**Kick-off: restaurant host and delivery robot**

Restaurant chains lack both runners and someone at the door. They want one self-driving robot that greets guests, shows menus and adverts on a large screen, and carries dishes to the table. Plan for 2,000 a year.

What it must do:
- **Load:** four levels, 10 kg anywhere on each, 40 kg in all. Every level takes a 300 x 250 mm serving tray and glasses 170 mm tall, reached from either side.
- **Spills:** a 0.3 litre glass tipped over on any level must not reach the electrics.
- **Screens:** a portrait screen of at least 21 inches. Also a touch display of at least 10 inches that faces the guest being served: up to 35 degrees to either side, eyes 1.2 to 1.7 m high, one metre away.
- **Size:** aisles are 600 mm, so at most 550 mm wide; 620 mm deep with the touch display facing ahead; 1,550 mm high, so staff see past it. At most 65 kg empty, for a two-person lift.
- **Driving:** 0.9 m/s fully loaded, 1 in 12 ramps, and 5 mm steps under any one wheel. It stops within 600 mm from top speed and notices feet and chair legs on every side.
- **Shift:** 8 hours on one charge, indoors, on floors that are mopped.
- **Emergency stop:** to ISO 13850, within reach of whoever loads it.
- **Dock:** our existing dock presses two sprung contacts on the rear, on the centre line, 75 and 103 mm above the floor.

Aim for a factory cost under 4,000 euros.

We assemble and test in house. Suppliers cover machining, castings, forgings, printing, composites, thermoforming, plastic and rubber moulding, sheet metal, profiles, springs, circuit boards and standard drives.

---

**What a shift asks of the running gear**

At the limits the robot weighs 65 + 40 = 105 kg. A 1 in 12 ramp then needs 105 x 9.81 / 12 = 86 N at the tyres. I plan for 1 m/s, and braking at 1 m/s² takes 1²/(2 x 1) = 0.5 m. I assume a tyre friction of 0.3 on a damp floor, so load on the driven tyres matters more than motor torque.

**Column in front, both sides open**

Trays on four corner posts would be stiff, but posts stand where hands reach in, and four need covers. A central column puts half of every tray in front of the large screen. I put one column at the front edge: screen ahead, trays behind, both sides free.

The trays are 486 x 416 mm, with tops at 484, 707 and 951 mm. The fourth level is the base's own floor at 281 mm. The lower two trays also rest on a short rear post. The top one is cantilevered on gussets, which keeps its rear edge open.

Two 40 x 20 aluminium uprights carry the column. With 100 N at its middle, the top tray bends them by 100 x 224 = 22,400 N mm, and that alone lowers its tail by about 2 mm. A bent steel foot braces them to the deck. The same profile makes the posts between chassis and deck, so one extrusion serves seven pieces.

**Keeping the tyres on the floor**

Two hub motors drive and steer. They need no gearbox or belt, and the 140 mm size gives 5 N m each: 2 x 5 / 0.07 = 143 N against 86 N.

Sprung wheel arms with all castors on the chassis come first to mind. A soft spring of 0.74 N/mm, squeezed by 65 mm, gives 48 N. With the arm's weight moment, about 2,100 N mm, each tyre gets (48 x 150 + 2,100) / 89 = 104 N. Two tyres grip with about 63 N, which fails on the ramp. A stiffer spring would lose its load as the wheel drops.

So each arm becomes a rocker, with the drive wheel ahead of its pivot and a rear castor behind. Payload on the castor now presses the tyre down. With an estimated 104 N on a laden castor, a tyre carries (7,200 + 2,100 + 104 x 115) / 89 = 239 N, and the pair grips with 143 N. The soft spring remains for uneven floors. A rubber pad ends the droop and the spring seat ends the bump.

**A face that turns to the guest**

Turning the whole robot would swing loaded trays at the door and do nothing for eye height. A separate head turns 40 degrees each way and nods from 10 down to 30 up. Its face centre is at 1,278 mm, so eyes at 1.7 m need 23 degrees up and eyes at 1.2 m need 4 down.

Worm gear motors hold the head without power or a brake. A head of about 2 kg, with its centre 70 mm from the nod axis, needs at most 2 x 9.81 x 0.07 = 1.4 N m; the nod motor gives 1.5. Within its travel the head stays within about 30 degrees of balance, so gravity takes only half of that. A 5 N touch at the top edge adds 0.94 N m, which the worm holds. The turn needs about 0.02 kg m² x 10 rad/s² = 0.2 N m to accelerate. Its 0.5 N m motor gives about 0.9 through 26:50 gears, and the neck runs in two 6804 ball bearings.

Tolerance rings slip at 1 N m on the turn pinion and 2 N m at the nod, so a hand can push the head without stripping a worm.

**Looking out through a slot**

One lidar would be blinded by the posts behind it. Two sit front and rear in a slot round the base, each seeing roughly 230 degrees because the slot's back wall falls away from it. Four stereo sensors cover the floor ahead, table tops and the sides.

**Processes that 2,000 a year pays for**

Covers are injection moulded ABS. If a large tool costs 60,000 euros, three years' output brings it to 10 euros a robot. Thermoformed shells would need trimming and glued bosses on every one. Moulding asks for draft, even walls of 2.5 to 3.5 mm and parting lines along the seams. The front shell and the column's liner are each located by one pair of screws and slotted at the others, since ABS grows more than aluminium.

Rockers are die cast, symmetrical, and shared by both sides. Chassis, deck and brackets are laser cut steel, bent where needed, with no tooling of their own. Tray frames are 10 mm aluminium plate, which saves mass high up. The neck's housing, sleeve and yoke are turned or milled. Bumpers are pressed rubber; mats and seals are die cut.

**Power and the stop chain**

Motors, castors, battery, computers, displays and sensors are bought. The 25.9 V, 28 Ah pack holds 725 Wh and lies low between the wheels. At an estimated mean of 59 W, nine tenths of it lasts 11 hours. Two nickel-plated brass strips at the rear meet the dock.

The stop button faces rearward at the tip of the eave over the top tray, toward whoever loads. One contact makes the driver brake. The other cuts the head at once and the drives' relay 1.7 to 3.3 seconds later, so braking keeps its supply.

**Leads above, liquid below**

Much of the harness climbs between the uprights; the leads to tray lights, sensor housing and loudspeakers run beside them. The head's leads pass through the hollow neck with slack beneath. Each tray's rim stands 3 mm above its mat and holds about half a litre. Foam closes the gap where the tongues and the leads beside them enter the column. A gasketed steel hatch covers the electronics under the bottom level.

**Building and opening it**

The chassis gets its running gear first. The deck is built aside with column frame and most of the electronics, then lowered on, compressing the springs. The navigation computer goes on after it. Covers, neck, head, trays and screen follow. The battery enters last, from below. For service, lifting out the bottom mat and hatch exposes driver, power board and the navigation computer's main row of plugs.

**Check against the brief**

- **Load:** met near the middle of each level, where 100 N x 80 mm makes about 10 MPa in the top tray's two arms; at the edges, to be tested. 100 N on a side edge makes 43 MPa in a tray's cross beam. At a rear corner of the top tray, one arm of 8 mm plate could see about 200 MPa, and the alloy yields at about 240 MPa. The tray frames are therefore 10 mm thick: 200 x (8 / 10)² = 128 MPa.
- **Tray and glass room:** met; the bottom level has 350 x 286 mm for a 300 x 250 tray, and 187 mm clear for 170 mm glasses. Tall glasses must keep about 20 mm from the column on the middle tray, under the sensor housing, and about 60 mm on the top tray, under the eave.
- **Spills:** rim volume is met on the three trays while they stand level, about 0.5 litre against 0.3. On a ramp, or as the top tray's tail sags, liquid can run over the edge; its way down past the electrics is to be worked out. The bottom level has no rim and relies on its gasket. All sealing, and splashes from mopping, are to be tested. The neck has no seals.
- **Screens:** met, 23.8 inches against 21 and 11.6 against 10; both facing angles are met, with 40 degrees of turn against 35 and 30 of upward nod against 23.
- **Size:** met at 486 wide, 555 deep (about 580 with the head nodded down) and about 1,405 high at the worst nod, against 550, 620 and 1,550. A turned head reaches about 90 mm further forward.
- **Mass:** not shown yet. The model comes to 59 kg against 65, and the brakes and skirt sensors must fit into the 6 kg left; the first robot is to be weighed.
- **Speed and ramp:** met by calculation, 1 m/s against 0.9 and 143 N of grip against 86.
- **5 mm steps:** to be tested. The least tyre load is estimated at 93 N. A drop of 9 mm under a front castor would unload a tyre. To climb 5 mm from rest, a 50 mm castor needs a push of 15 / 20 = 0.75 of its load; the front castors' load is to be worked out against the grip.
- **Stopping:** 0.5 m on the level, of 0.6 allowed, which leaves 0.1 s to notice and react. Down a damp ramp, an estimated 0.5 m/s² would need 1²/(2 x 0.5) = 1 m from full speed, so the navigation computer must slow the robot to 0.7 m/s before it goes down any ramp on its map: 0.7²/(2 x 0.5) = 0.49 m. But braking takes load off the rear castors, which press the tyres down. With none left there, the brake force's own moment about the pivots still presses the tyres down, and the pair grips with 0.6 x 9,300 / (89 - 0.3 x 104) = 97 N: under the 105 N that 1 m/s² takes, and only 11 N over the ramp's own 86 N. The load left, and the speeds it allows, are to be worked out before release; then both are to be tested.
- **Seeing all round:** missed close in. The scans meet 200 mm out from each flank, a foot below them is seen only ahead, and the bumpers have no switch. Distance sensors low in both skirts must watch flanks and rear and stop the drive; their number and reach are to be worked out.
- **Eight hours:** to be tested. Brakes on the drive wheels, held open for a third of the time at an estimated 10 W each, will raise the mean to 66 W. With 2.6 Ah cells the pack would hold 539 Wh, and 539 x 0.9 / 66 = 7.4 hours is a miss. It has 3.5 Ah cells: 725 x 0.9 / 66 = 9.9 hours, which leaves a reserve, since the mean is a guess and cells age. Everything at full rating drains the pack in about 7.
- **Emergency stop:** missed, though the button is within reach; ISO 13850 is to be assessed. With its wheels braked, the empty robot starts to lean at an estimated 26 N on the button and could tip at about 579 x 0.118 / 1.215 = 56 N. The button must move to the eave's top, to be pressed downward between the castors; its room there, beside the mapping camera and the microphones, is to be worked out. The front castors must stand further forward and outward against other pushes; how far is to be worked out within 620 x 550 mm and the arms' droop at the foot of a ramp. There is no parking brake, so without supply it creeps on a ramp. Each drive wheel needs a spring-applied brake of at least 86 x 0.07 / 2 = 3 N m, with a hand release; its room is to be worked out, since arm and tyre stand only 8 mm apart.
- **Dock:** heights met, at 75 and 103 mm. A screw hole on the centre line would lie under the dock's tips, so the lead's 3 mm hole sits 12 mm beside it. Contact with the tips is to be tested.
- **Cost:** not costed; a priced parts list must be set against the 4,000 euros. Moulded covers, the shared profile, shared rockers and untooled sheet metal serve it.

The model below still lacks the skirt sensors, the new places of stop button and front castors, and the brakes. Its release waits for them.

design.py (build123d, millimetres) builds the pieces and their assembly, and ends with product, the parts list, where each made piece names the folder of its shop programs. Its other words: bodies: what moves as one, the first standing still; joins: how the copies of a body hold; joints: a tree, each at 0 in the pose drawn; stops: copies that meet at the end of a range; couples: gears, screws, belts and cables; rolls: how it runs on the floor; springs: their two ends; cables: drawn only; order: each copy with the way it comes from, and how far; show: about six seconds of the product at work; along: threaded on before the wire is fixed; carries: the load of its use; yearly: how many are made in a year; spec: the ratings, loads, sizes and flows of such a product; turn: leaves its place by turning; drives: what moves each axis; tools: tool points with their payload. Part 1 of 5:

FILE: design.py
"""Restaurant delivery and reception robot: wheeled base, column with a large screen, three trays, and a head that turns and nods."""
import math
from functools import cache

from build123d import *


# ---- Mouldings in general
WALL = 3  # large shells
LINER_WALL = 2.7  # the column's liner
THIN = 2.5  # small shells
SEAM = 0.4  # gap between neighbouring covers
WING_SEAM = 1.2  # and where the two white shells meet, far from their screws
CORNER, THIN_CORNER, SMALL_CORNER = 1.5, 1.2, 0.7  # inside radii: large shells, small shells, and at a rib's root or beside a screw's head
LEAN = math.tan(math.radians(2))  # draft where a shell meets its parting
DRAFT = 1  # bosses, ribs and wells
SHUT_OFF = 4  # draft of a notch's sides, where the halves of the tool shut on each other
FAR = 320  # beyond the body and skirts in plan
FALL = 3  # level edges of the shells drop by this from the parting to FAR, for their draft
M3_CLEAR, M4_CLEAR, M5_CLEAR, M6_CLEAR, M8_CLEAR = 3.4, 4.5, 5.5, 6.6, 8.4
M3_WIDE, M4_WIDE = 3.8, 5  # where the screws of a moulding lie far apart
PILOT, BOSS_D = 2.3, 6.4  # for 2.9 tapping screws
SPRUE_HOLE = 10  # where a sprue is drilled out
SINK_D = 6.9  # countersink for ISO 10642 M3

# ---- Body: rows of z, half width, y of the parting, y of the crown, fullness (0.55 is an ellipse)
FRONT = [(180, 238, 1, -278, 0.66), (260, 237, 1, -280, 0.66), (470, 232, 1, -279, 0.66), (700, 219, 1, -270, 0.66), (950, 205, 1, -261, 0.66), (1145, 184, 1, -254, 0.66)]
REAR = [(180, 238, -1, 256, 0.66), (260, 237, -1, 259, 0.66), (400, 235, -1, 261, 0.66), (540, 230, -1, 259, 0.66), (640, 216, -1, 255, 0.66), (690, 196, -1, 251, 0.66), (712, 176, -1, 247, 0.66), (724, 160, -1, 239, 0.66), (732, 150, -1, 226, 0.66)]
SHELL_Z = 190  # lower edge of the body shells
COLUMN_SEAM, COLUMN_FACE = -219, -205  # y of the white shell's edge, and of the dark face
POST_SEAM, POST_FACE = 228, 218
WELL_TOP, WELL_FLOOR = 380, 281
# The U of the side view: y and z of the white edge, then of the dark face
WELL = [(-217, WELL_TOP, -203.5, WELL_TOP), (-211, 339, -198.5, 342), (-199, 307, -189, 315), (-182, 286, -176, 298), (-159, 272, -157, 286), (-130, 265, -130, WELL_FLOOR), (-65, 261, -65, WELL_FLOOR), (0, 260, 0, WELL_FLOOR),
        (70, 261, 70, WELL_FLOOR), (140, 265, 140, WELL_FLOOR), (170, 272, 168, 286), (193, 286, 187, 298), (209, 307, 200, 315), (222, 339, 212, 342), (POST_SEAM, WELL_TOP, POST_FACE - 1, WELL_TOP)]
COLLAR = [(COLUMN_SEAM, 1030), (-221, 1062), (-225, 1086), (-232, 1107), (-241, 1122), (-253, 1135), (-262, 1141)]  # the white edge where it rounds the collar
CAP_EDGE = [(POST_SEAM, 535), (232, 570), (242, 603), (256, 626), (266, 636)]  # and where it leaves the post's dark cap bare
CAP_LAND = 0.8  # the cap's slanted edges end this thick
# Dark liner above the trays and under the eave: z, y of the seam, y of the face, half width, width of its rounded corner
EAVE_UNDER = [(1020, COLUMN_SEAM, -202, 122, 24), (1050, -215, -193, 120, 32), (1085, -198, -177, 118, 42), (1110, -177, -159, 115, 48), (1135, -151, -130, 112, 54), (1160, -118, -92, 108, 60), (1185, -80, -50, 102, 66), (1205, -54, -17, 96, 70), (1222, -39, -10, 90, 68), (1244, -28, -9, 83, 64)]
EAVE_OVER = [(1036, -257, 0.66), (1085, -255, 0.68), (1110, -254, 0.73), (1135, -251, 0.68), (1148, -244, 0.46), (1161, -224, 0.34), (1180, -198, 0.38), (1206, -166, 0.5), (1244, -128, 0.62)]  # z, y of the crown, fullness
EAVE_ROOT, EAVE_TOP, EAVE_TIP, EAVE_ROUND = 1052, 1238, -20, 6
GRILLE_X, GRILLE_Z, GRILLE_PITCH, GRILLE_RINGS, GRILLE_HOLE = 56, 1109, (5, 3.6), 4, 2.2  # oval rings: their pitch across and upward
SPEAKER_D, SPEAKER_Y, GRILLE_OPEN = 28, -240, 2  # the rings of holes beyond the cone are blind

# ---- Skirt: rows of z, half width, y of the crown, radius of the castor bulge
SKIRT_FRONT = [(20, 208, -252, 57), (45, 218, -262, 67), (70, 225, -272, 67), (95, 231, -279, 60), (115, 235, -283, 44), (131, 237, -285, 22), (146, 238, -285, 8)]
SKIRT_REAR = [(20, 208, 226, 0), (45, 218, 233, 0), (95, 231, 242, 0), (146, 238, 247, 0)]
BULGE_BLEND = 16
BUMPER_Z, SKIRT_Z, SKIRT_TOP, BUMPER_WALL = 23, 45, 140, 6
BUMPER_LAP = 10  # bonded inside the skirt
SKIRT_DIP = [(-FAR, 126), (-284, 130.5), (-210, 135.5), (-120, 139), (-40, SKIRT_TOP)]  # the skirt's top edge, y and z
ARCH_R, ARCH_Z = 60, 3
TAB_T, TAB_DRAFT = 2.4, 0.6  # slotted tabs under the chassis
SKIRT_TABS = {-1: [(50, -238), (206, -30)], 1: [(50, 206), (206, 30)]}  # the side screws lie in the arch, between the ends of the bumpers

# ---- Lidar slot, side discs
SLOT_Z, SLOT_HALF, SLOT_END, SLOT_DRAFT = 165, 15.5, 66, 0.7
SLOT_LIPS = {-1: [(124, 247, -290), (151, 231, -262), (179, 232, -272), (194, 240, -280)], 1: [(134, 241, 249), (151, 232, 242), (179, 232, 251), (194, 240, 258)]}  # z, half width, y of the crown
DISC_A, DISC_B, DISC_X, DISC_DOME, DISC_TILT = 84, 76, 243, 290, 2
ARC_W, ARC_END, DISC_NOTCH_Y, DISC_NOTCH_R = 13, 30, 85, 25
DISC_SCREW_Y, DISC_BOSS, ARC_WINDOW_Y, BOARD_T = 16, 19, 67.5, 1.6
DISC_STAY = (32, 43)  # four more bosses carry the disc near its rim
SIDE_PLATE, SIDE_SCREW_Y = (80, 100), 29  # the steel plate behind each disc
WING_Z, WING_TONGUE, WING_STUD = 250, 30, (196, 104)  # the shells' wings fork over the side plate's tongue and over studs on the deck
LIDAR_Y, LIDAR_D, LIDAR_Z = {-1: -208, 1: 198}, 56, 131
WAIST, WAIST_END = (186, 118), (222, 40)  # the slot's back wall runs from each lidar's axis to here: the two scans cross 200 from the flank
WAIST_ROUND = 8  # at its bends
STEREO_W, STEREO_H, STEREO_D, STEREO_SCREWS = 60, 12, 18, 40
STEREO_FACE, STEREO_TILT = (-270.5, 136), 40  # the sensor in the slot's lip looks up, for table tops
STEREO_WINDOW, STEREO_WINDOW_Z = (56, 8.5), 138.5

# ---- Frame
CHASSIS_Z, CHASSIS_T, DECK_Z, DECK_T, SHEET = 70, 10, 196, 5, 2
CHASSIS_TOP, DECK_TOP = CHASSIS_Z + CHASSIS_T, DECK_Z + DECK_T
RAIL_W, RAIL_D, RAIL_WALL, RAIL_SIDE, RAIL_WEB, RAIL_PORT = 40, 20, 4, 5, 10, 5  # one aluminium profile for posts and uprights
RAIL_X = 60
UPRIGHT_Y, REAR_UPRIGHT_Y = COLUMN_FACE - WALL - RAIL_D / 2, POST_FACE + WALL + RAIL_D / 2
UPRIGHT_FRONT, UPRIGHT_BACK = UPRIGHT_Y - RAIL_D / 2, UPRIGHT_Y + RAIL_D / 2
UPRIGHT_TOP, REAR_UPRIGHT_TOP = 1122, 708
POST_X, POST_Y = 54, {-1: -158, 1: 152}
PIN_D, RAIL_PIN, RAIL_PIN_L, RAIL_PIN_DEEP = 3, (17, 7), 10, 6  # a spring pin in each rail's foot keeps it from turning on its screw
FRONT_SHELL_SCREWS, LINER_SCREWS, SCREEN_SCREWS = (520, 1000), (420, 790, 980), (556, 962)  # heights on the uprights
FRONT_SHELL_PLAY, LINER_PLAY = (0, 1), (1.5, 0, 1.5)  # one pair of screws places each, the others sit in upright slots
REAR_SHELL_SCREWS, POST_LINER_SCREWS, CAP_SCREWS = (300, 570), (420, 610), (645, 675)
WELL_SCREWS, WELL_STANDOFF = [(x, y) for x in (-150, 150) for y in (-85, 95)], 60
WELL_MAT, MAT_T = (350, 286), 1
HATCH_T, HATCH_WAY = 3, (250, 240)  # under the mat
GASKET_W, GASKET_T, GASKET_FITTED = 16, 3, 2  # closed-cell foam under the hatch's edge
HATCH_Z = WELL_FLOOR - MAT_T - HATCH_T
GASKET_Z = HATCH_Z - GASKET_FITTED
HATCH_SCREWS = [(s * x, u * y) for x, y in ((48, (WELL_MAT[1] - GASKET_W) / 2), (144, (WELL_MAT[1] - GASKET_W) / 2), ((WELL_MAT[0] - GASKET_W) / 2, 48)) for s in (-1, 1) for u in (-1, 1)]
INSERT_D, INSERT_L, INSERT_BOSS = 4, 6, 8  # M3 brass inserts in blind bosses
WELL_RIBS, WELL_RIB_Z = (-100, -40, 40, 100), 254  # they back the shells' upper edges
WELL_SPRUES = [(x, 0) for x in (-150, 150)]
REAR_PANEL_X, REAR_PANEL_Z, REAR_PANEL_Y = 48, 232, 251  # power switch and charge socket
CONTACT_ZS, CONTACT, CONTACT_Y, CONTACT_SCREW_X, CONTACT_LEAD_X = (75, 103), (60, 6, 8), 250, 20, 12  # charging contacts: length, thickness, height; the lead's screw keeps clear of the dock's tips

# ---- Trays
TRAY_A, TRAY_B, TRAY_Y, TRAY_T, TRAY_TOPS = 243, 208, 6, 16, (484, 707, 951)
TRAY_FULL = (0.84, 0.8)  # front and rear corners
TRAY_RIM = 3  # above the mat: a tray holds half a litre
TRAY_LAND = 212  # a straight land on the front edge presses a foam seal against the column
LIGHT_X, LIGHT_Y = 146, -120  # where the edge lights end at the rear and at the front, from the tray's middle
FRAME_T, FRAME_ARM = 10, 24
LID_SCREWS = [(s * x, y) for s in (-1, 1) for x, y in ((RAIL_X, -150), (RAIL_X, 150), (200, 0))]
PAN_SCREWS = [(s * x, y) for x, y in ((RAIL_X, -100), (160, 0), (RAIL_X, 110)) for s in (-1, 1)]
TRAY_PLAY = 0.5  # the screws of lid and pan sit in slots that point at the middle, for the scatter of their shrinkage
TRAY_CAMERA, TRAY_LEADS = (0, -70), (-90, 22, 90)  # dish camera; x of the notches for leads
GUSSET = [(-206, -16), (-80, -16), (-80, -29), (-110, -29), (-165, -40), (-188, -56), (-198, -90), (-214, -90), (-214, -68), (-206, -68)]  # under the top tray
GUSSET_SCREW, GUSSET_T = -79, 8
GUSSET_NOSE, GUSSET_THREAD = (-88, GUSSET[2][1]), 9  # y and z of the M3 thread that carries the sensor housing's front, and its depth
BELLY = [(-196, -99), (-194, -88), (-190, -74), (-178, -57), (-160, -50), (-100, -47), (-56, -41), (-26, -30), (40, -26), (215, -21)]  # underside of the top tray: y from its middle, z from its top
POD_X, POD_Y, POD_Z, BELLY_CAMERA_Y = 190, -112, -52, -130  # stereo sensors under the top tray

# ---- Large screen: its own frame has the glass at y = 0
SCREEN_Y, SCREEN_Z, SCREEN_TILT = -277.5, 766, 3
SCREEN_A, SCREEN_B, SCREEN_STRAIGHT, SCREEN_T, SCREEN_EDGE = 180.5, 325, 225, 27, 5
GLASS_INSET, GLASS_T, LEDGE = 12, 1.8, 4
PANEL = (313, 543, 11)  # 23.8 inch display
SCREEN_BOSSES = [(s * x, z) for s in (-1, 1) for x, z in ((167, -235), (167, 0), (167, 215), (144, 287))]
CHIN_NOTCH = (66, 8)
CHIN_FACE, CHIN_TILT = (9.6, -316.5), 30  # the stereo sensor behind it looks down and ahead, for the floor
BROW_SLOT, BROW_Z = (48, 10), 289  # in the glass above the display
BUTTON_X, BUTTON_Z, BUTTON_A, BUTTON_B, BUTTON_T, BUTTON_SCREW = 175.5, 146, 25.5, 41, 61, (171.5, 16)
SWITCH_D, SWITCH_BEZEL = 25, 29
SCREEN = Pos(0, SCREEN_Y, SCREEN_Z) * Rot(-SCREEN_TILT, 0, 0)

# ---- Head: its own frame has the nod axis as x
TURN_Y, NOD_AHEAD, NOD_Z = -218, 24, 1212
TURN, NOD = -21, 18
TURN_RANGE, NOD_RANGE = (-40, 40), (-10, 30)
NOD_STOPS = (NOD_RANGE[0] - 1, NOD_RANGE[1] + 1)  # where metal meets metal, just past the controller's range
HEAD_A, HEAD_B, HEAD_FULL, HEAD_UP = 162.5, 122, 0.81, 66
FACE_Y, HEAD_SEAM, HEAD_BACK, HEAD_ROUND, HOOD_R = -43, -19, 33, 100, 48
HOOD_LIP, HOOD_LIP_Z = (7, 2.5), -30  # a raised lip round the hood: width and height, and where it ends
FACE_INSET, FACE_PANEL, FACE_PANEL_UP = 6, (268, 160, 4), 70  # 11.6 inch display
FACE_CAMERA_Z = 168
HEAD_PLATE_Y = -32
HEAD_PLATE_SCREWS = [(s * 80, HEAD_UP + u * 97) for s in (-1, 1) for u in (-1, 1)]
HEAD_BACK_SCREWS = [(s * 144, HEAD_UP + u * 30) for s in (-1, 1) for u in (-1, 1)]
HEAD_GATE_X, GATE_POCKET = 32, (8, 0.7)  # beside the neck, the rim has a pocket over each gate of the back: width and depth
STEM_D, YOKE_W = 46, 26
HOOD_SLOT_Z = -13  # at the rear stop, the slot's end is still behind the leads' bore
NECK = Pos(0, TURN_Y, 0) * Rot(0, 0, TURN)
HEAD = NECK * Pos(0, -NOD_AHEAD, NOD_Z) * Rot(-NOD, 0, 0)

# ---- In the eave
STOP_Z, SKY_CAMERA_Y, SKY_HOLE, MIC_CIRCLE = 1215, -88, 18, 56
EAVE_SHELF_Z, EAVE_SCREWS = 1203, [(-48, -80), (48, -80)]
EAVE_LEGS, EAVE_LEG = [(-64, -199), (64, -199)], 29  # they place the cover beside the neck; its rear screws have play
EAR_X, EAR_Y, EAR_Z, EAR_W, EAR_EDGE = 48, -64, 1188.5, 20, 6  # two ears of the eave bracket hold the liner's tip: their screws, rear face, width and rim
EAR_WELL, EAR_PLAY = 14, 1.5  # those screws sit in upright slots, in wells under the eave
EAVE_CAMERA = Pos(0, -48, 1182) * Rot(10, 0, 0)
CAMERA_SCREWS, LENS_D = 22, 8

X, Y, Z = Vector(1, 0, 0), Vector(0, 1, 0), Vector(0, 0, 1)
SIDES = (-1, 1)
LOW = (Align.CENTER, Align.CENTER, Align.MIN)
HIGH = (Align.CENTER, Align.CENTER, Align.MAX)


# ======== Curves and bodies that the covers are cut from


def between(rows, t):
    """The values of rows at t (their first column), on curves that pass through them and never overshoot."""
    k = max(0, min(len(rows) - 2, sum(r[0] <= t for r in rows) - 1))
    h = rows[k + 1][0] - rows[k][0]
    u, out = (t - rows[k][0]) / h, []
    for c in range(1, len(rows[0])):
        rates = [(b[c] - a[c]) / (b[0] - a[0]) for a, b in zip(rows, rows[1:])]
        slopes = [rates[0], *(2 * p * q / (p + q) if p * q > 0 else 0 for p, q in zip(rates, rates[1:])), rates[-1]]
        out.append((1 + 2 * u) * (1 - u) ** 2 * rows[k][c] + u * (1 - u) ** 2 * h * slopes[k] + u * u * (3 - 2 * u) * rows[k + 1][c] + u * u * (u - 1) * h * slopes[k + 1])
    return out


def steep(rows, t, column):
    """How much wider than the wall a level section cuts it, where that column slopes."""
    return math.hypot(1, (between(rows, t + 3)[column] - between(rows, t - 3)[column]) / 6)


def spread(a, b, count):
    return [a + (b - a) * k / (count - 1) for k in range(count)]


def root(f, a, b):
    """Where f changes its sign between a and b."""
    for _ in range(36):
        a, b = ((a + b) / 2, b) if (f((a + b) / 2) > 0) == (f(a) > 0) else (a, (a + b) / 2)
    return a


def quadrant(a, base, crown, full, flat=0.0, lean=LEAN):
    """Bezier points of a rounded corner, from the side (a, base) to the crown (flat, crown)."""
    return [(a, base), (a - lean * full * abs(crown - base), base + full * (crown - base)), (flat + full * (a - flat), crown), (flat, crown)]


def on_bezier(points, t):
    weights = ((1 - t) ** 3, 3 * t * (1 - t) ** 2, 3 * t * t * (1 - t), t ** 3)
    return [sum(w * p[c] for w, p in zip(weights, points)) for c in (0, 1)]


def width_at(corner, y):
    return on_bezier(corner, root(lambda t: on_bezier(corner, t)[1] - y, 0, 1))[0]


def half_width(rows, y, z):
    return width_at(quadrant(*between(rows, z)), y)


def dee(corner, place):
    """A D-shaped section: the corner, its mirror image, and a straight back. place turns a pair into a point."""
    right, left = [place(u, v) for u, v in corner], [place(-u, v) for u, v in corner[::-1]]
    flat = [Edge.make_line(right[-1], left[0])] if corner[-1][0] else []
    return Wire([Edge.make_bezier(*right), *flat, Edge.make_bezier(*left), Edge.make_line(left[-1], right[0])])


def level(z):
    return lambda x, y: Vector(x, y, z)


def at_height(points, z):
    return [(x, y, z) for x, y in points]


def hull(rows, wall, z0, z1, count):
    """The smooth half body through rows, or with wall the room inside it."""
    wires = []
    for z in spread(z0 - bool(wall), z1 + bool(wall), count):
        a, base, crown, full = between(rows, z)
        way = math.copysign(1, crown - base)
        wires.append(dee(quadrant(a - wall * steep(rows, z, 0), base - way * bool(wall), crown - way * wall * steep(rows, z, 2), full), level(z)))
    return Solid.make_loft(wires)


def outline(*runs, place):
    """A closed wire: a pair is a corner, a list of pairs is a smooth curve."""
    runs = [[place(*p) for p in run] if isinstance(run, list) else [place(*run)] for run in runs]
    edges = []
    for run, following in zip(runs, runs[1:] + runs[:1]):
        edges += [Edge.make_spline(run)] if len(run) > 1 else []
        edges += [Edge.make_line(run[-1], following[0])] if (run[-1] - following[0]).length > 1e-6 else []
    return Wire(edges)


def side_cut(*runs):
    """A side view (y, z), drawn right through the robot."""
    return Solid.extrude(Face(outline(*runs, place=lambda y, z: Vector(-FAR, y, z))), X * 2 * FAR)


def plan_cut(z0, z1, *runs):
    return Solid.extrude(Face(outline(*runs, place=level(z0))), Z * (z1 - z0))


def block(x0, x1, y0, y1, z0, z1):
    return Solid.make_box(abs(x1 - x0), abs(y1 - y0), abs(z1 - z0), Plane((min(x0, x1), min(y0, y1), min(z0, z1))))


def peg(at, way, d, length, draft=0.0):
    """A cylinder from at along way; with draft it widens as it goes."""
    plane = Plane(Vector(at), z_dir=Vector(way))
    return Solid.make_cone(d / 2, d / 2 + length * math.tan(math.radians(draft)), length, plane) if draft else Solid.make_cylinder(d / 2, length, plane)


def pad(at, way, across, w, h, r, length, draft=0.0):
    """A rounded rectangle, w along across, drawn from at along way; with draft it widens as it goes."""
    wires = []
    for d in (0, length):
        grow, plane = d * math.tan(math.radians(draft)), Plane(Vector(at) + Vector(way) * d, Vector(across), Vector(way))
        face = Face.make_rect(w + 2 * grow, h + 2 * grow)
        wires.append(plane * (face.fillet_2d(r + grow, face.vertices()) if r else face).outer_wire())
    return Solid.make_loft(wires, ruled=True) if draft else Solid.extrude(Face(wires[0]), Vector(way) * length)


def sink(at, way, d=M3_CLEAR, length=3):
    """A countersunk hole for M3, entered at at."""
    plane = Plane(Vector(at), z_dir=Vector(way))
    return Solid.make_cone(SINK_D / 2, M3_CLEAR / 2, (SINK_D - M3_CLEAR) / 2 + 0.1, plane).fuse(Solid.make_cylinder(d / 2, length, plane))


def slot(at, way, across, d, play, length, draft=0.0):
    """A peg that is drawn out by play to both sides, along across."""
    if not play:
        return peg(at, way, d, length, draft)
    line = Edge.make_line((-play, 0), (play, 0))
    ends = [Plane(Vector(at) + Vector(way) * t, Vector(across), Vector(way)) * line.offset_2d(d / 2 + t * math.tan(math.radians(draft))) for t in (0, length)]
    return Solid.make_loft(ends, ruled=True) if draft else Solid.extrude(Face(ends[0]), Vector(way) * length)


def sunk_slot(at, way, across, play, length=3):
    """A countersunk slot for M3, entered at at."""
    rim = (SINK_D - M3_CLEAR) / 2
    return slot(at, way, across, SINK_D, play, rim + 0.1, -math.degrees(math.atan2(rim, rim + 0.1))).fuse(slot(at, way, across, M3_CLEAR, play, length))


def oval(a, b, full, place, straight=0.0, fuller=None):
    """A closed outline of four rounded corners; straight: half the length of its straight sides; fuller: the fullness of its lower half."""
    edges = []
    for sx, sy, k in ((1, 1, full), (-1, 1, full), (-1, -1, fuller or full), (1, -1, fuller or full)):
        edges.append(Edge.make_bezier(*[place(sx * u, sy * v) for u, v in quadrant(a, straight, b, k, lean=0)][:: sx * sy]))
        edges += [Edge.make_line(place(sx * a, sy * straight), place(sx * a, -sy * straight))] if straight and sx != sy else []
    return Wire(edges)


def crowned(section, seam, crown, rounding, wall=0.0, start=10, count=7):
    """A body that rounds in from its seam to a flat crown. section(inset, depth) is its outline. With wall, the room inside, open at the seam."""
    way, wires = math.copysign(1, crown - seam), []
    seam, crown, first = seam - way * bool(wall) * 0.5, crown - way * wall, math.radians(start)
    for t in spread(first, math.radians(84), count):
        inset = wall + (rounding - min(wall, rounding / 2)) * (math.cos(first) - math.cos(t)) / (math.cos(first) - math.cos(math.radians(84)))
        wires.append(section(inset, seam + (crown - seam) * (math.sin(t) - math.sin(first)) / (math.sin(math.radians(84)) - math.sin(first))))
    return Solid.make_loft(wires)


def disc_cut():
    """What the side discs take out of shells and skirts."""
    return Solid.extrude(Face(Wire([Edge.make_ellipse(DISC_A + SEAM, DISC_B + SEAM, Plane((-FAR, 0, SLOT_Z), Y, X))])), X * 2 * FAR)


def arch_cut():
    return peg((-FAR, 0, ARCH_Z), X, 2 * ARCH_R, 2 * FAR)


def wells(seats, way, d, depth, wall=0.0):
    """Sunk screw seats that open along way; with wall, the bosses that they make on the inside."""
    well = peg((0, 0, -wall), Z, d + 2 * wall, depth, DRAFT)
    well = well if wall else well.fillet(SMALL_CORNER, well.edges().group_by(Axis.Z)[0])
    return [Plane(Vector(p), z_dir=Vector(way)) * well for p in seats]


def creases(body, hollow=True):
    """The edges where two faces of a body meet in an inside corner, or else in an outside one."""
    sides = {}
    for face in body.faces():
        for edge in face.edges():
            sides.setdefault(edge, []).append((face.normal_at(edge @ 0.5), edge % 0.5))
    return ShapeList(edge for edge, met in sides.items() if len(met) == 2 and met[0][0].cross(met[1][0]).dot(met[0][1]) * (-1 if hollow else 1) > 0.4)


def roots(body):
    """The inside corners where ribs meet a curved wall."""
    return creases(body).filter_by(GeomType.LINE, reverse=True)


def screw_holes(seats, way, d, wall=WALL):
    return [peg(Vector(p) + Vector(way), -Vector(way), d, wall + 2) for p in seats]


def screw_slots(seats_and_play, way):
    """Upright slots for M4."""
    return [slot(Vector(p) + way, -way, Z, M4_CLEAR, play, WALL + 2) for p, play in seats_and_play]


def wedge(at, way, across, w, t, length):
    """A rib, w wide and t thick at its tip, that grows along way."""
    up, grow = Vector(across).cross(Vector(way)), length * math.tan(math.radians(TAB_DRAFT))
    return Solid.make_wedge(w, length, t, -grow, -grow, w + grow, t + grow, Plane(Vector(at) - Vector(across) * w / 2 - up * t / 2, Vector(across), up))


def bosses(tops, way, length):
    """Bosses for tapping screws, from their tops along way into the wall."""
    return [peg(p, way, BOSS_D, length, 0.6) for p in tops]


def pilots(tops, way, length):
    return [peg(p, way, PILOT, length, -0.5) for p in tops]


# ======== Body shells


@cache
def front_body(wall=0.0):
    """The white front, with the recess that the screen lies in and its screw wells."""
    return hull(FRONT, wall, SHELL_Z - 4, 1142, 12).cut(screen_room(wall)).cut(*wells(FRONT_SHELL_SEATS, -Y, 13, 45, wall))


def screen_room(wall):
    return SCREEN * Solid.make_loft([screen_outline(-SEAM - wall - 3, -5), screen_outline(-SEAM - wall, SCREEN_T + SEAM + wall)], ruled=True)


WELL_RUN = [(sum(math.dist(a[2:], b[2:]) for a, b in zip(WELL[:k], WELL[1:])), *row) for k, row in enumerate(WELL)]  # with the length along the dark face


def well_edge(way):
    """The white edge of the U, from the middle of the side up to the column or the post."""
    middle = next(row[0] for row in WELL_RUN if row[1] == 0)
    return [tuple(between(WELL_RUN, s)[:2]) for s in spread(middle + way * WING_SEAM / 2, WELL_RUN[-1][0] * (way > 0), 21)]


@cache
def front_side():
    """The front shell seen from the side."""
    edge = well_edge(-1) + [(-218, 396), (-218.5, 412), (COLUMN_SEAM, 440)]
    return side_cut((-FAR, SHELL_Z - FALL), (-WING_SEAM / 2, SHELL_Z), edge, COLLAR, (-FAR, COLLAR[-1][1] + 10)).cut(disc_cut())


FRONT_SHELL_SEATS = [(s * RAIL_X, UPRIGHT_FRONT - WALL, z) for s in SIDES for z in FRONT_SHELL_SCREWS]
SCREEN_SEATS = [(s * RAIL_X, UPRIGHT_FRONT - WALL, z) for s in SIDES for z in SCREEN_SCREWS]
FRONT_SPRUE = (SCREEN * Pos(0, SCREEN_T + SEAM, -192)).position
COMPUTER_Z = 635  # the display computer lies behind a window in the recess


def fork_slot(x, y, z, width, depth):
    """A slot in a level rib, from its root at y toward the seam, with a flared mouth."""
    way = math.copysign(1, y)
    side = [(width / 2, y), (width / 2 + 0.15, y - way * depth), (width / 2 + 3, y - way * (depth + 7))]
    return plan_cut(z - 4, z + 4, *[(x + u, v) for u, v in side], *[(x - u, v) for u, v in side[::-1]])


def wing_ribs(way):
    """Forked ribs that hold each wing of a shell in and out: one rests on the deck about a stud, one takes the side plate's tongue."""
    low, tongue = DECK_TOP + 1.6, (SIDE_PLATES[1] * Pos(0, WING_Z - SLOT_Z, PLATE / 2)).position.X
    on_deck = [wedge((s * (WING_STUD[0] + 13), way * (WING_STUD[1] - 14), low), Y * way, X, 52, 1.8, 110).cut(fork_slot(s * WING_STUD[0], way * (WING_STUD[1] + 3.8), low, 7.5, 11)) for s in SIDES]
    return on_deck + [wedge((s * (tongue + 11), way * 2, WING_Z), Y * way, X, 40, 1.8, 150).cut(fork_slot(s * tongue, way * (WING_TONGUE / 2 + 0.3), WING_Z, PLATE + 0.6, 9)) for s in SIDES]


def grille_holes():
    found = []
    for n in range(GRILLE_RINGS + 1):
        for k in range(max(6 * n, 1)):
            ray = X.rotate(Axis.Z, 60 * k / max(n, 1)) * n
            x, z = GRILLE_X + ray.X * GRILLE_PITCH[0], GRILLE_Z + ray.Y * GRILLE_PITCH[1]
            skin = width_at([p[::-1] for p in quadrant(*between(FRONT, z))], x)
            found += [peg((s * x, SPEAKER_Y if n <= GRILLE_OPEN else skin + 1.1, z), -Y, GRILLE_HOLE, 16) for s in SIDES]
    return found


def make_front_shell():
    with BuildPart() as shell:
        add(front_body())
        add(front_body(WALL), mode=Mode.SUBTRACT)
        fillet(creases(shell.part), CORNER)
        seats = [peg((s * GRILLE_X, SPEAKER_Y, GRILLE_Z), -Y, SPEAKER_D - 1, 18, DRAFT).cut(peg((s * GRILLE_X, SPEAKER_Y + 1, GRILLE_Z), -Y, SPEAKER_D - 4.5, 20, -DRAFT)) for s in SIDES]
        add([part & front_body(WALL / 2) for part in seats + wing_ribs(-1)])
        fillet(roots(shell.part), SMALL_CORNER)
        add(front_side(), mode=Mode.INTERSECT)
        add(grille_holes() + screw_slots(zip(FRONT_SHELL_SEATS, FRONT_SHELL_PLAY * 2), -Y) + screw_holes([FRONT_SPRUE], -Y, SPRUE_HOLE), mode=Mode.SUBTRACT)
        add([peg((x, y + 8, z), -Y, 24, 50) for x, y, z in SCREEN_SEATS], mode=Mode.SUBTRACT)  # for the screen's feet
        add(pad((0, UPRIGHT_FRONT, COMPUTER_Z), -Y, X, 124, 92, 10, 50), mode=Mode.SUBTRACT)
    return shell.part


REAR_SHELL_SEATS = [(0, REAR_UPRIGHT_Y + RAIL_D / 2 + WALL, z) for z in REAR_SHELL_SCREWS]
REAR_PANEL_SEATS = [(s * REAR_PANEL_X, REAR_PANEL_Y, REAR_PANEL_Z) for s in SIDES]
CAP_SEATS = [(0, REAR_UPRIGHT_Y + RAIL_D / 2 + WALL, z) for z in CAP_SCREWS]


@cache
def rear_body(wall=0.0):
    return hull(REAR, wall, SHELL_Z - 4, 640, 10).cut(*wells(REAR_SHELL_SEATS, Y, 11, 25, wall), *wells(REAR_PANEL_SEATS, Y, 24, 20, wall))


@cache
def rear_side():
    return side_cut((FAR, SHELL_Z - FALL), (WING_SEAM / 2, SHELL_Z), well_edge(1), CAP_EDGE, (FAR, CAP_EDGE[-1][1] + 10)).cut(disc_cut())


def make_rear_shell():
    with BuildPart() as shell:
        add(rear_body())
        add(rear_body(WALL), mode=Mode.SUBTRACT)
        fillet(creases(shell.part), CORNER)
        add([part & rear_body(WALL / 2) for part in wing_ribs(1)])
        fillet(roots(shell.part), SMALL_CORNER)
        add(rear_side(), mode=Mode.INTERSECT)
        add(screw_holes(REAR_SHELL_SEATS, Y, M4_WIDE), mode=Mode.SUBTRACT)
        add(screw_holes(REAR_PANEL_SEATS[:1], Y, 16.2) + screw_holes(REAR_PANEL_SEATS[1:], Y, 12.2), mode=Mode.SUBTRACT)  # power switch and charge socket
    return shell.part


@cache
def cap_body(wall=0.0):
    return hull(REAR, wall, 540, 730, 24).cut(*wells(CAP_SEATS, Y, 11, 25, wall))


@cache
def cap_side():
    return side_cut([(y - SEAM, z + SEAM) for y, z in CAP_EDGE[1:]], (CAP_EDGE[-1][0], 740), (POST_SEAM + SEAM, 740), (POST_SEAM + SEAM, CAP_EDGE[1][1]))


def cap_land():
    """Seen from behind, where the cap's lower edge would run out to a feather."""
    edge, wall = [(z + SEAM, y - SEAM) for y, z in CAP_EDGE], WALL - CAP_LAND

    def under_skin(t, z):
        a, base, crown, full = between(REAR, z)
        return on_bezier(quadrant(a - wall, base, crown - wall, full), t)

    heights = [(t, root(lambda z: under_skin(t, z)[1] - between(edge, z)[0], edge[0][0], edge[-1][0])) for t in spread(0.68, 1, 9)]
    side = [(under_skin(t, z)[0], z) for t, z in heights]
    return Solid.extrude(Face(outline(side + [(-x, z) for x, z in side[-2::-1]], place=lambda x, z: Vector(x, POST_SEAM, z))), Y * 40)


def make_post_cap():
    with BuildPart() as cap:
        add(cap_body())
        add(cap_body(WALL), mode=Mode.SUBTRACT)
        add(cap_side(), mode=Mode.INTERSECT)
        extrude(section(cap_body(), Plane.XZ.offset(-POST_SEAM - SEAM - CAP_LAND), mode=Mode.PRIVATE), 40, both=True, mode=Mode.INTERSECT)
        add(screw_holes(CAP_SEATS, Y, M4_CLEAR) + [cap_land()], mode=Mode.SUBTRACT)
    return cap.part


def post_outline(inset, y):
    """The rear post seen from the front."""
    rows = [(half_width(REAR, POST_SEAM, z) - 1, z) for z in (WELL_TOP - 30, 450, 540, 610, 660, 695, 714, 724)]
    rows = [(x - inset * (1 - lift ** 2) ** 0.5, z - inset * lift) for (x, z), lift in zip(rows, (0, 0, 0.05, 0.1, 0.25, 0.45, 0.75, 0.93))]
    return outline([*rows, (0, 730 - inset), *[(-x, z) for x, z in rows[::-1]]], place=lambda x, z: Vector(x, y, z))


@cache
def post_body(wall=0.0):
    return crowned(post_outline, POST_SEAM - SEAM, POST_FACE, 12, wall)


def above_well():
    return block(-FAR, FAR, -FAR, FAR, WELL_TOP + SEAM, 1300)


def make_post_liner():
    with BuildPart() as liner:
        add(post_body())
        add(above_well(), mode=Mode.INTERSECT)
        add(post_body(WALL), mode=Mode.SUBTRACT)
        add(screw_holes([(0, POST_FACE, z) for z in POST_LINER_SCREWS], -Y, M4_CLEAR), mode=Mode.SUBTRACT)
        add(screw_holes([(0, POST_FACE, frame_z(top)) for top in TRAY_TOPS[:2]], -Y, 7), mode=Mode.SUBTRACT)  # for the tray pins
    return liner.part


def frame_z(top):
    """The height of the middle of a tray's frame."""
    return top - TRAY_T + THIN + FRAME_T / 2


WELL_SEATS = [(x, y, DECK_TOP + WELL_STANDOFF + WALL) for x, y in WELL_SCREWS]


@cache
def well_body(wall=0.0):
    """The dark U between column and post, lofted along its curve."""
    wide = [(s, half_width(FRONT if y < 0 else REAR, y, z) - 1) for s, y, z, _, _ in WELL_RUN]
    wires, past = [], 2 + bool(wall)
    for s in spread(-past, WELL_RUN[-1][0] + past, 41):
        y0, z0, y1, z1 = between(WELL_RUN, s)
        edge, rise = Vector(0, y0, z0), Vector(0, y1 - y0, z1 - z0)
        corner = quadrant(between(wide, s)[0] - wall * steep(wide, s, 0), -0.5 - bool(wall) * 0.6, rise.length - wall, 0.6, between(wide, s)[0] - 22, 0.15)
        wires.append(dee(corner, lambda u, v: edge + X * u + rise.normalized() * v))
    return Solid.make_loft(wires)


@cache
def well_side():
    """Inside the white edge of the U."""
    rows = [between(WELL_RUN, s) for s in spread(-1.5, WELL_RUN[-1][0] + 1.5, 41)]
    edge = [tuple(Vector(y0, z0) + Vector(y1 - y0, z1 - z0).normalized() * SEAM)[:2] for y0, z0, y1, z1 in rows]
    return side_cut(edge) & block(-FAR, FAR, -FAR, FAR, 0, WELL_TOP)


HATCH_SEATS = [(x, TRAY_Y + y, HATCH_Z) for x, y in HATCH_SCREWS]


def hatch_room(wall=0.0, height=11):
    """The recess for gasket, hatch and mat."""
    return pad((0, TRAY_Y, GASKET_Z - wall), Z, X, WELL_MAT[0] + 1 + 2 * wall, WELL_MAT[1] + 1 + 2 * wall, 20 + wall, height, DRAFT)


def well_ribs():
    outside = well_side().cut(well_body(WALL / 2))
    return [wedge((s * (half_width(FRONT if y < 0 else REAR, y, WELL_RIB_Z) - WALL - 7.3), y, WELL_RIB_Z), Z, X, 12, 1.8, 30).cut(outside) for y in WELL_RIBS for s in SIDES]


def make_well():
    """The hatch is screwed down on the bosses and on an upstand round the opening. What gets past the gasket runs off through the sprue holes, beside the boards."""
    with BuildPart() as well:
        add(well_body())
        add(well_body(WALL + 0.5), mode=Mode.SUBTRACT)
        add(well_side(), mode=Mode.INTERSECT)
        add([hatch_room(WALL, WALL + GASKET_FITTED + HATCH_T)] + wells(WELL_SEATS, Z, 11, GASKET_Z - 1 - WELL_SEATS[0][2] + WALL, WALL) + well_ribs())
        add(hatch_room(), mode=Mode.SUBTRACT)
        add(pad((0, TRAY_Y, HATCH_Z), -Z, X, HATCH_WAY[0] + 2 * THIN, HATCH_WAY[1] + 2 * THIN, 15 + THIN, GASKET_FITTED + 1, DRAFT))
        add([peg(p, -Z, INSERT_BOSS, GASKET_FITTED + 1, DRAFT) for p in HATCH_SEATS] + [peg(Vector(p) - Z * (INSERT_L + THIN), Z, INSERT_BOSS, INSERT_L - 2, DRAFT) for p in HATCH_SEATS])
        add([pad((0, TRAY_Y, GASKET_Z - WALL - 1), Z, X, *HATCH_WAY, 15, WALL + GASKET_FITTED + 2, DRAFT)] + [peg(p, -Z, INSERT_D, INSERT_L + 0.5) for p in HATCH_SEATS], mode=Mode.SUBTRACT)
        add(wells(WELL_SEATS, Z, 11, 30) + screw_holes(WELL_SEATS, Z, M4_CLEAR) + screw_holes([(x, y, GASKET_Z) for x, y in WELL_SPRUES], Z, SPRUE_HOLE), mode=Mode.SUBTRACT)
    return well.part


EAR_SEATS = [(s * EAR_X, EAR_Y + LINER_WALL, EAR_Z) for s in SIDES]


@cache
def liner_rows():
    low = [(z, y, face, half_width(FRONT, y, z) - 1, 22) for z, y, face in ((WELL_TOP - 20, -215, -202), (WELL_TOP, WELL[0][0], WELL[0][2]), (410, -218.5, COLUMN_FACE), *[(z, COLUMN_SEAM, COLUMN_FACE) for z in (440, 600, 800, 975)])]
    return low + EAVE_UNDER


@cache
def liner_body(wall=0.0):
    """The dark face of the column, which runs on under the eave to its tip."""
    rows, wires, z = liner_rows(), [], WELL_TOP - 3 - bool(wall)
    while z < EAVE_TOP + 14:
        base, face, a, corner = between(rows, z)
        wires.append(dee(quadrant(a - wall * steep(rows, z, 2), base - 2 - bool(wall), face - wall * steep(rows, z, 1), 0.6, a - corner, 0.12), level(z)))
        z += between([(WELL_TOP - 5, 22), (550, 60), (800, 60), (1000, 24), (1120, 11), (1300, 9)], z)[0]
    side = rounded([(-FAR, 0), (EAVE_TIP - wall, 0), (EAVE_TIP - wall, EAVE_TOP - wall - 0.6), (-FAR, EAVE_TOP - wall + 12)], EAVE_ROUND - wall)
    tip = Solid.extrude(Plane.YZ.offset(-FAR) * side, X * 2 * FAR)
    pod = EAVE_CAMERA * pad((0, -3, wall), Z, X, 44 - 2 * wall, 28 - 2 * wall, 6 - wall, 14, 14)  # it runs out forward into the slope, the way the mould draws
    return (Solid.make_loft(wires).fuse(pod) & tip).cut(*wells(EAR_SEATS, Y, EAR_WELL, EAVE_TIP - EAR_Y, wall))


def eave_seam(gap):
    return [(between(liner_rows(), z)[0] + gap, z) for z in spread(EAVE_UNDER[0][0], EAVE_UNDER[-1][0], 15)]


def liner_edge():
    return [(WELL[0][0] + SEAM, WELL_TOP + SEAM), (-218.5 + SEAM, 410), (COLUMN_SEAM + SEAM, 440)], eave_seam(SEAM)


@cache
def liner_side():
    return side_cut(*liner_edge(), (0, EAVE_UNDER[-1][0]), (0, WELL_TOP + 4))


LINER_SEATS = [(s * RAIL_X, COLUMN_FACE, z) for s in SIDES for z in LINER_SCREWS]
LINER_SLOTS = list(zip(LINER_SEATS, LINER_PLAY * 2))
LINER_SPRUE = (0, COLUMN_FACE, TRAY_TOPS[2] + GUSSET_SCREW)
EAVE_CAMERA_HOLES = [(-CAMERA_SCREWS / 2, M3_CLEAR), (0, LENS_D + 0.5), (CAMERA_SCREWS / 2, M3_CLEAR)]


SENSOR_WAYS = [(x, TRAY_TOPS[2] - TRAY_T - 10, 8, 10) for x in TRAY_LEADS[::2]]  # under the top tray: x, z, width and height


def liner_windows():
    """For the trays' tongues, gussets and leads. Each lies behind a tray's seal or in its shelter."""
    spots = [(s * RAIL_X, frame_z(top), FRAME_ARM + 1, FRAME_T + 1) for top in TRAY_TOPS for s in SIDES] + [(x, frame_z(top), 8, FRAME_T) for top in TRAY_TOPS for x in TRAY_LEADS[::2]]
    spots += [(TRAY_LEADS[1], frame_z(TRAY_TOPS[1]), 8, FRAME_T)] + [(s * RAIL_X, TRAY_TOPS[2] + GUSSET_SCREW, GUSSET_T + 1, 24) for s in SIDES] + SENSOR_WAYS
    return [pad((x, COLUMN_FACE + 2, z), -Y, X, w, h, 0, 7) for x, z, w, h in spots]


def make_column_liner(drilled=True):
    with BuildPart() as liner:
        add(liner_body())
        add(liner_body(LINER_WALL), mode=Mode.SUBTRACT)
        add(liner_side(), mode=Mode.INTERSECT)
        fillet(creases(liner.part).filter_by(lambda edge: math.hypot(abs((edge @ 0.5).X) - EAR_X, (edge @ 0.5).Z - EAR_Z) < EAR_WELL / 2 + LINER_WALL + 1), SMALL_CORNER)  # the roots of the screw wells
        add([slot((x, UPRIGHT_BACK, z), Y, Z, 14, play, 1.5) for (x, _, z), play in LINER_SLOTS])
        add([pad((x, COLUMN_FACE + 2, z), -Y, X, w + 5, h + 5, 2, 3, 3).cut(pad((x, COLUMN_FACE + 2, z), -Y, X, w + 2, h + 2, 1, 3, -3)) for x, z, w, h in SENSOR_WAYS])  # drip collars
        add(screw_slots(LINER_SLOTS + [(p, EAR_PLAY) for p in EAR_SEATS], Y) + screw_holes([(0, EAVE_TIP, STOP_Z)], Y, 16.2) + screw_holes([LINER_SPRUE], Y, SPRUE_HOLE) + liner_windows(), mode=Mode.SUBTRACT)
        add([slot(p, Y, Z, 10, play, 1) for p, play in LINER_SLOTS], mode=Mode.SUBTRACT)  # flat seats for the screws' heads
        if drilled:
            add([EAVE_CAMERA * peg((x, 0, -1), Z, d, 5) for x, d in EAVE_CAMERA_HOLES], mode=Mode.SUBTRACT)
    return liner.part


EAVE_SEATS = [(x, y, EAVE_SHELF_Z + WALL) for x, y in EAVE_SCREWS]


@cache
def eave_body(wall=0.0):
    rows = [(z, between(liner_rows(), z)[2], between(liner_rows(), z)[0] + 2, *between(EAVE_OVER, z)) for z in spread(EAVE_OVER[0][0], EAVE_OVER[-1][0], 27)]
    return (hull(rows, wall, EAVE_OVER[0][0] + 4, EAVE_TOP + 3, 26) & block(-FAR, FAR, -FAR, FAR, 0, EAVE_TOP - wall)).cut(*wells(EAVE_SEATS, Z, 12, 40, wall))

@cache
def eave_side():
    collar = side_cut([(y + SEAM, z + SEAM) for y, z in COLLAR], (-FAR, COLLAR[-1][1]), (-FAR, COLLAR[0][1]))
    return side_cut((-FAR, EAVE_UNDER[0][0]), eave_seam(0), (-FAR, EAVE_UNDER[-1][0])).cut(collar, block(-FAR - 1, FAR + 1, -FAR - 1, 0, 1000, EAVE_ROOT))


def make_eave_cover():
    feet = [(x, y, SHELF_Z) for x, y in EAVE_LEGS]
    with BuildPart() as cover:
        add(eave_body())
        add(eave_body(WALL), mode=Mode.SUBTRACT)
        add(eave_side(), mode=Mode.INTERSECT)
        fillet(creases(cover.part), CORNER)
        add([leg & eave_body(WALL / 2) for leg in bosses(feet, Z, EAVE_LEG + WALL)])
        add(pilots(feet, Z, EAVE_LEG - WALL) + screw_holes(EAVE_SEATS, Z, 6) + [peg((0, TURN_Y, 1140), Z, STEM_D + 2, 60)], mode=Mode.SUBTRACT)
        with Locations((0, SKY_CAMERA_Y, EAVE_TOP)):
            Hole(SKY_HOLE / 2, 5)  # the mapping camera looks through here
            with PolarLocations(MIC_CIRCLE / 2, 6):
                Hole(1, 5)
    return cover.part


# ======== Skirts, bumpers, slot liners and side discs

CASTORS = {-1: (131, -198), 1: (100, 142)}  # swivel axes


def skirt_points(way, z):
    """One side of a skirt's section, from the seam to the middle: a rounded corner, blended into the castor's bulge."""
    a, crown, bulge = between(SKIRT_FRONT if way < 0 else SKIRT_REAR, z)
    corner, (cx, cy), out = quadrant(a, -way * 2, crown, 0.66 if way < 0 else 0.68), CASTORS[way], []
    for t in spread(0, 1, 21 if way < 0 else 7):
        p = Vector(*on_bezier(corner, t), z)
        normal = ((Vector(*on_bezier(corner, t + 1e-3), z) - p).cross(Z) * way).normalized()

        def blend(d):
            q = p + normal * d
            off = math.hypot(q.X - cx, min(q.Y - cy, 0) if q.X > cx else q.Y - cy) - bulge - 2 * LEAN * max(q.Y - cy, 0) * (1 - max(q.Y - cy, 0) / 90)
            return min(d, off) - max(BULGE_BLEND - abs(d - off), 0) ** 2 / (4 * BULGE_BLEND)

        out.append(p + normal * root(blend, -1, 70) if bulge and 0 < t < 1 else p)
    return out


def skirt_section(way, z, wall):
    here, above, below = skirt_points(way, z), skirt_points(way, z + 2), skirt_points(way, z - 2)
    side = []
    for k, p in enumerate(here):
        along = X * -1 if k == len(here) - 1 else here[k + 1] - here[max(k - 1, 0)]
        normal = (along.cross(Z) * way).normalized()
        side.append(p - normal * wall * math.hypot(1, (above[k] - below[k]).dot(normal) / 4) - Y * way * (k == 0 and wall > 0))
    points = side + [Vector(-p.X, p.Y, z) for p in side[-2::-1]]
    return Wire([Edge.make_spline(points, parameters=list(range(len(points)))), Edge.make_line(points[-1], points[0])])


@cache
def skirt_body(way, wall=0.0):
    body = Solid.make_loft([skirt_section(way, z, wall) for z in spread(SKIRT_Z - 4 - bool(wall), SKIRT_TOP + 2 + bool(wall), 9)])
    return body if way < 0 else body.fuse(pad((0, CONTACT_Y - wall, sum(CONTACT_ZS) / 2), -Y, X, CONTACT[0] + 10 - 2 * wall, 46 - 2 * wall, 7 - wall, 30, 4))


def skirt_edge(way, lift=0.0):
    return [(y, z + lift) for y, z in SKIRT_DIP] if way < 0 else (FAR, SKIRT_TOP - FALL + lift)


def skirt_foot(y):
    """The seam between skirt and bumper."""
    return y, SKIRT_Z - FALL * abs(y) / FAR


@cache
def skirt_side(way):
    return side_cut(skirt_edge(way), (way * SEAM / 2, SKIRT_TOP), skirt_foot(way * SEAM / 2), skirt_foot(way * FAR)).cut(disc_cut(), arch_cut())


def skirt_tabs(way):
    """Tabs that slide under the chassis, slotted for M4."""
    tabs = []
    for x, y in [(s * x, y) for x, y in SKIRT_TABS[way] for s in SIDES]:
        w, shift = (18, 0) if abs(x) < 100 else (40, math.copysign(13, x))
        tab = wedge((x + shift, y - way * 5, CHASSIS_Z - 0.1 - TAB_T / 2), Y * way, X, w, TAB_T, 160)
        tabs.append(tab.cut(pad((x, y - way * 10, CHASSIS_Z + 1), -Z, X, M4_CLEAR, 25, 2, 6)))
    return tabs


CONTACT_SEATS = [(s * CONTACT_SCREW_X, CONTACT_Y - WALL, z) for z in CONTACT_ZS for s in SIDES]


def make_skirt(way):
    with BuildPart() as skirt:
        add(skirt_body(way))
        add(skirt_body(way, WALL), mode=Mode.SUBTRACT)
        if way > 0:
            fillet(creases(skirt.part), CORNER)
        add([tab & skirt_body(way, WALL / 2) for tab in skirt_tabs(way)])
        fillet(roots(skirt.part), SMALL_CORNER)
        add(skirt_side(way), mode=Mode.INTERSECT)
        if way > 0:
            add(screw_holes(CONTACT_SEATS, -Y, M3_CLEAR) + [pad((s * (CONTACT_LEAD_X - 2.5), CONTACT_Y + 1, z), -Y, X, 12, 7, 3, WALL + 2) for s, z in zip(SIDES, CONTACT_ZS)], mode=Mode.SUBTRACT)  # the windows are for the leads
    return skirt.part


def make_front_skirt():
    return make_skirt(-1)


def make_rear_skirt():
    return make_skirt(1)


@cache
def bumper_body(way, wall=0.0):
    return Solid.make_loft([skirt_section(way, z, wall) for z in (spread(BUMPER_Z - 2, SKIRT_Z + BUMPER_LAP + 2, 5) if wall else spread(BUMPER_Z - 1, SKIRT_Z + 1, 3))])


def bumper_side(way, lap):
    """From the bumper's lower edge to lap above the seam."""
    end = [(way * 72, BUMPER_Z + FALL - 0.5), (way * 58, 28.5), (way * 50, 36), skirt_foot(way * 46)]
    return side_cut(end, *[(way * 46, skirt_foot(46)[1] + lap)][: lap > 0], (way * FAR, skirt_foot(FAR)[1] + lap), (way * FAR, BUMPER_Z))


def make_bumper(way):
    with BuildPart() as bumper:
        add(bumper_body(way))
        add(bumper_side(way, 0), mode=Mode.INTERSECT)
        add(skirt_body(way, WALL) & block(-FAR, FAR, way * 56, way * FAR, 0, SKIRT_TOP) & bumper_side(way, BUMPER_LAP))
        add(bumper_body(way, BUMPER_WALL), mode=Mode.SUBTRACT)
    return bumper.part


def make_front_bumper():
    return make_bumper(-1)


def make_rear_bumper():
    return make_bumper(1)


def slot_half(y):
    """Half the slot's height at y: it opens with its draft."""
    return SLOT_HALF + (abs(y) - SLOT_END - SLOT_HALF) * math.tan(math.radians(SLOT_DRAFT))


def in_slot(edges):
    return [edge for edge in edges if abs((edge @ 0.5).Z - SLOT_Z) < SLOT_HALF + 2 * WALL and abs((edge @ 0.5).Y) > SLOT_END - 2 * WALL]


@cache
def slot_lips(way, wall=0.0):
    """The body that the lidar slot is cut from. On the inside, its facets run smoothly into each other."""
    rows = SLOT_LIPS[way]
    if wall:
        rows = [[p + (q - p) * k / 8 for p, q in zip(low, high)] for low, high in zip(rows, rows[1:]) for k in range(8)] + rows[-1:]
    return Solid.make_loft([dee(quadrant(a - wall * 1.2, -way * bool(wall), crown - way * wall * 1.3, 0.66), level(z + bool(wall) * math.copysign(0.2, z - SLOT_Z))) for z, a, crown in rows], ruled=not wall)


@cache
def slot_body(way, wall=0.0):
    """Both lips of the lidar slot and the waist between them."""
    near, far = way * (SLOT_END + SLOT_HALF), way * FAR
    corners = [Vector(-FAR, y, SLOT_Z + s * (slot_half(y) + wall)) for y, s in ((near, 1), (far, 1), (far, -1), (near, -1))]
    gap = Wire([*[Edge.make_line(p, q) for p, q in zip(corners, corners[1:])], Edge.make_tangent_arc(corners[3], corners[3] - corners[2], corners[0])])
    side = [(WAIST[0] - wall / 2, WAIST[1] - wall), (WAIST_END[0] - wall, WAIST_END[1])]
    waist = plan_cut(100, 230, (0, LIDAR_Y[way] - way * 1.1 * wall), *[(x, way * y) for x, y in side], *[(-x, way * y) for x, y in side[::-1]])
    waist = waist.fillet(WAIST_ROUND - wall, waist.edges().filter_by(Axis.Z))
    body = slot_lips(way, wall).cut(Solid.extrude(Face(gap), X * 2 * FAR).cut(waist)).solid()
    body = body.fillet(CORNER + wall, in_slot(creases(body))).cut(*wells(SLOT_SEATS[way], Y * way, 11, 25, wall)).solid()
    return body.fillet(wall / 2, in_slot(creases(body, hollow=False))) if wall else body


@cache
def slot_side(way):
    top, end = SHELL_Z - SEAM, way * DISC_NOTCH_Y
    lips = side_cut(skirt_edge(way, SEAM), (way * 10, SKIRT_TOP + SEAM), (way * 10, top), (way * FAR, top - FALL))
    return lips & block(-FAR - 1, FAR + 1, end, way * (FAR + 1), 100, 230).fuse(peg((-FAR - 1, end, SLOT_Z), X, 2 * (DISC_NOTCH_R - 2 * SEAM), 2 * FAR + 2))


def lidar_window(way):
    """Room for the lidar, and above it for the leads from the deck."""
    def notch(r, y, z0, z1):
        nose = [(r * math.cos(a), y + way * r * math.sin(a)) for a in spread(math.radians(SHUT_OFF), math.radians(180 - SHUT_OFF), 3)]
        mouth = r + 60 * math.tan(math.radians(SHUT_OFF))
        corners = [Vector(*p, z0) for p in (nose[2], (-mouth, y - way * 60), (mouth, y - way * 60), nose[0])]
        return Solid.extrude(Face(Wire([Edge.make_three_point_arc(*at_height(nose, z0)), *[Edge.make_line(p, q) for p, q in zip(corners, corners[1:])]])), Z * (z1 - z0))

    roof = Pos(0, LIDAR_Y[way], SLOT_Z + SLOT_HALF - 2) * Rot(-way * SHUT_OFF, 0, 0) * block(-FAR, FAR, -FAR, FAR, 0, 30)
    return notch(LIDAR_D / 2 + 1.5, LIDAR_Y[way], SLOT_Z - SLOT_HALF - 8, DECK_Z).cut(roof).fuse(notch(LIDAR_D / 2 - 6, LIDAR_Y[way] - way * 12, SLOT_Z, DECK_Z))


SLOT_SEATS = {way: [(s * POST_X, POST_Y[way] + way * (RAIL_D / 2 + WALL), SLOT_Z) for s in SIDES] for way in SIDES}


SLOT_LEAD, SLOT_WAY = Vector(130, -144, SLOT_Z - 9), 10  # where the light's lead passes the waist with its plug


def make_slot_liner(way):
    with BuildPart() as liner:
        add(slot_body(way))
        add(slot_body(way, WALL), mode=Mode.SUBTRACT)
        add(slot_side(way), mode=Mode.INTERSECT)
        add([lidar_window(way)] + screw_holes(SLOT_SEATS[way], Y * way, M4_CLEAR), mode=Mode.SUBTRACT)
        if way < 0:
            add([stereo_window(), peg(SLOT_LEAD + Y * 10, -Y, SLOT_WAY, 20)], mode=Mode.SUBTRACT)
        else:
            add([lip_seam(s) for s in SIDES], mode=Mode.SUBTRACT)
    return liner.part


def lip_seam(side):
    """The line where the rear slot's upper and lower lips meet, at its round end."""
    _, a, crown = SLOT_LIPS[1][1]
    start, end = [Vector(side * width_at(quadrant(a, 0, crown, 0.66), y), y, SLOT_Z) for y in (DISC_NOTCH_Y - DISC_NOTCH_R - 1, SLOT_END + 2)]
    return peg(start, end - start, 2 * SEAM, (end - start).length)


def stereo_window():
    return pad((0, STEREO_FACE[0] + 10, STEREO_WINDOW_Z), -Y, X, *STEREO_WINDOW, 3, 30, DRAFT)


def make_front_slot_liner():
    return make_slot_liner(-1)


def make_rear_slot_liner():
    return make_slot_liner(1)


def dome(drop):
    """The sphere that a side disc is cut from, drop under its outside. The disc's own frame has the crown at the origin, and z outward."""
    return Pos(0, 0, -DISC_DOME) * Solid.make_sphere(DISC_DOME - drop, Plane.YZ)


def disc_prism(inset):
    return Solid.extrude(Face(Wire([Edge.make_ellipse(DISC_A - inset, DISC_B - inset, Plane.XY.offset(-30))])), Z * 35)


def arc_zone(side, grow=0.0):
    """Where a light arc lies."""
    return block(-100, 100, side * (ARC_END - grow), side * 100, -29, 4).cut(disc_prism(ARC_W + grow))


@cache
def disc_body(wall=0.0):
    return (dome(wall) & block(-110, 110, -110, 110, -28, 3)).cut(*[arc_zone(s, wall).cut(dome(wall + WALL)) for s in SIDES])


def disc_outline():
    return disc_prism(0).cut(*[pad((s * (DISC_NOTCH_Y + 10), 0, -31), Z, X, 2 * DISC_NOTCH_R + 20, 2 * DISC_NOTCH_R, DISC_NOTCH_R - 0.1, 40) for s in SIDES])


DISC_BOSSES = [(s * DISC_SCREW_Y, 0, -DISC_BOSS) for s in SIDES]
DISC_STAYS = [(s * DISC_STAY[0], u * DISC_STAY[1], -DISC_BOSS - BOARD_T) for s in SIDES for u in SIDES]
DISCS = {s: Rot(0, 0, 90 - 90 * s) * Pos(DISC_X, 0, SLOT_Z) * Rot(0, DISC_TILT, 0) * Plane.YZ.location for s in SIDES}


def make_side_disc():
    with BuildPart() as disc:
        add(disc_body())
        add(disc_body(THIN), mode=Mode.SUBTRACT)
        add(disc_outline(), mode=Mode.INTERSECT)
        add(bosses(DISC_BOSSES, Z, DISC_BOSS - 2) + bosses(DISC_STAYS, Z, DISC_BOSS - 5.2))
        add(pilots(DISC_BOSSES, Z, DISC_BOSS - 3.2) + pilots(DISC_STAYS, Z, DISC_BOSS - 7), mode=Mode.SUBTRACT)
        add([pad((0, s * ARC_WINDOW_Y, -20), Z, X, 40, 6, 2.5, 20, DRAFT) for s in SIDES], mode=Mode.SUBTRACT)  # light falls through here into the arcs
    return disc.part


def make_light_arc():
    with BuildPart() as arc:
        add(dome(0) & disc_prism(0))
        add(arc_zone(1, -0.3), mode=Mode.INTERSECT)
        add(dome(WALL - 0.05), mode=Mode.SUBTRACT)
    return arc.part


# ======== Trays: their own frame has the middle of the top at the origin


def tray_outline(inset, z):
    return oval(TRAY_A - inset, TRAY_B - inset, TRAY_FULL[1], level(z), fuller=TRAY_FULL[0])
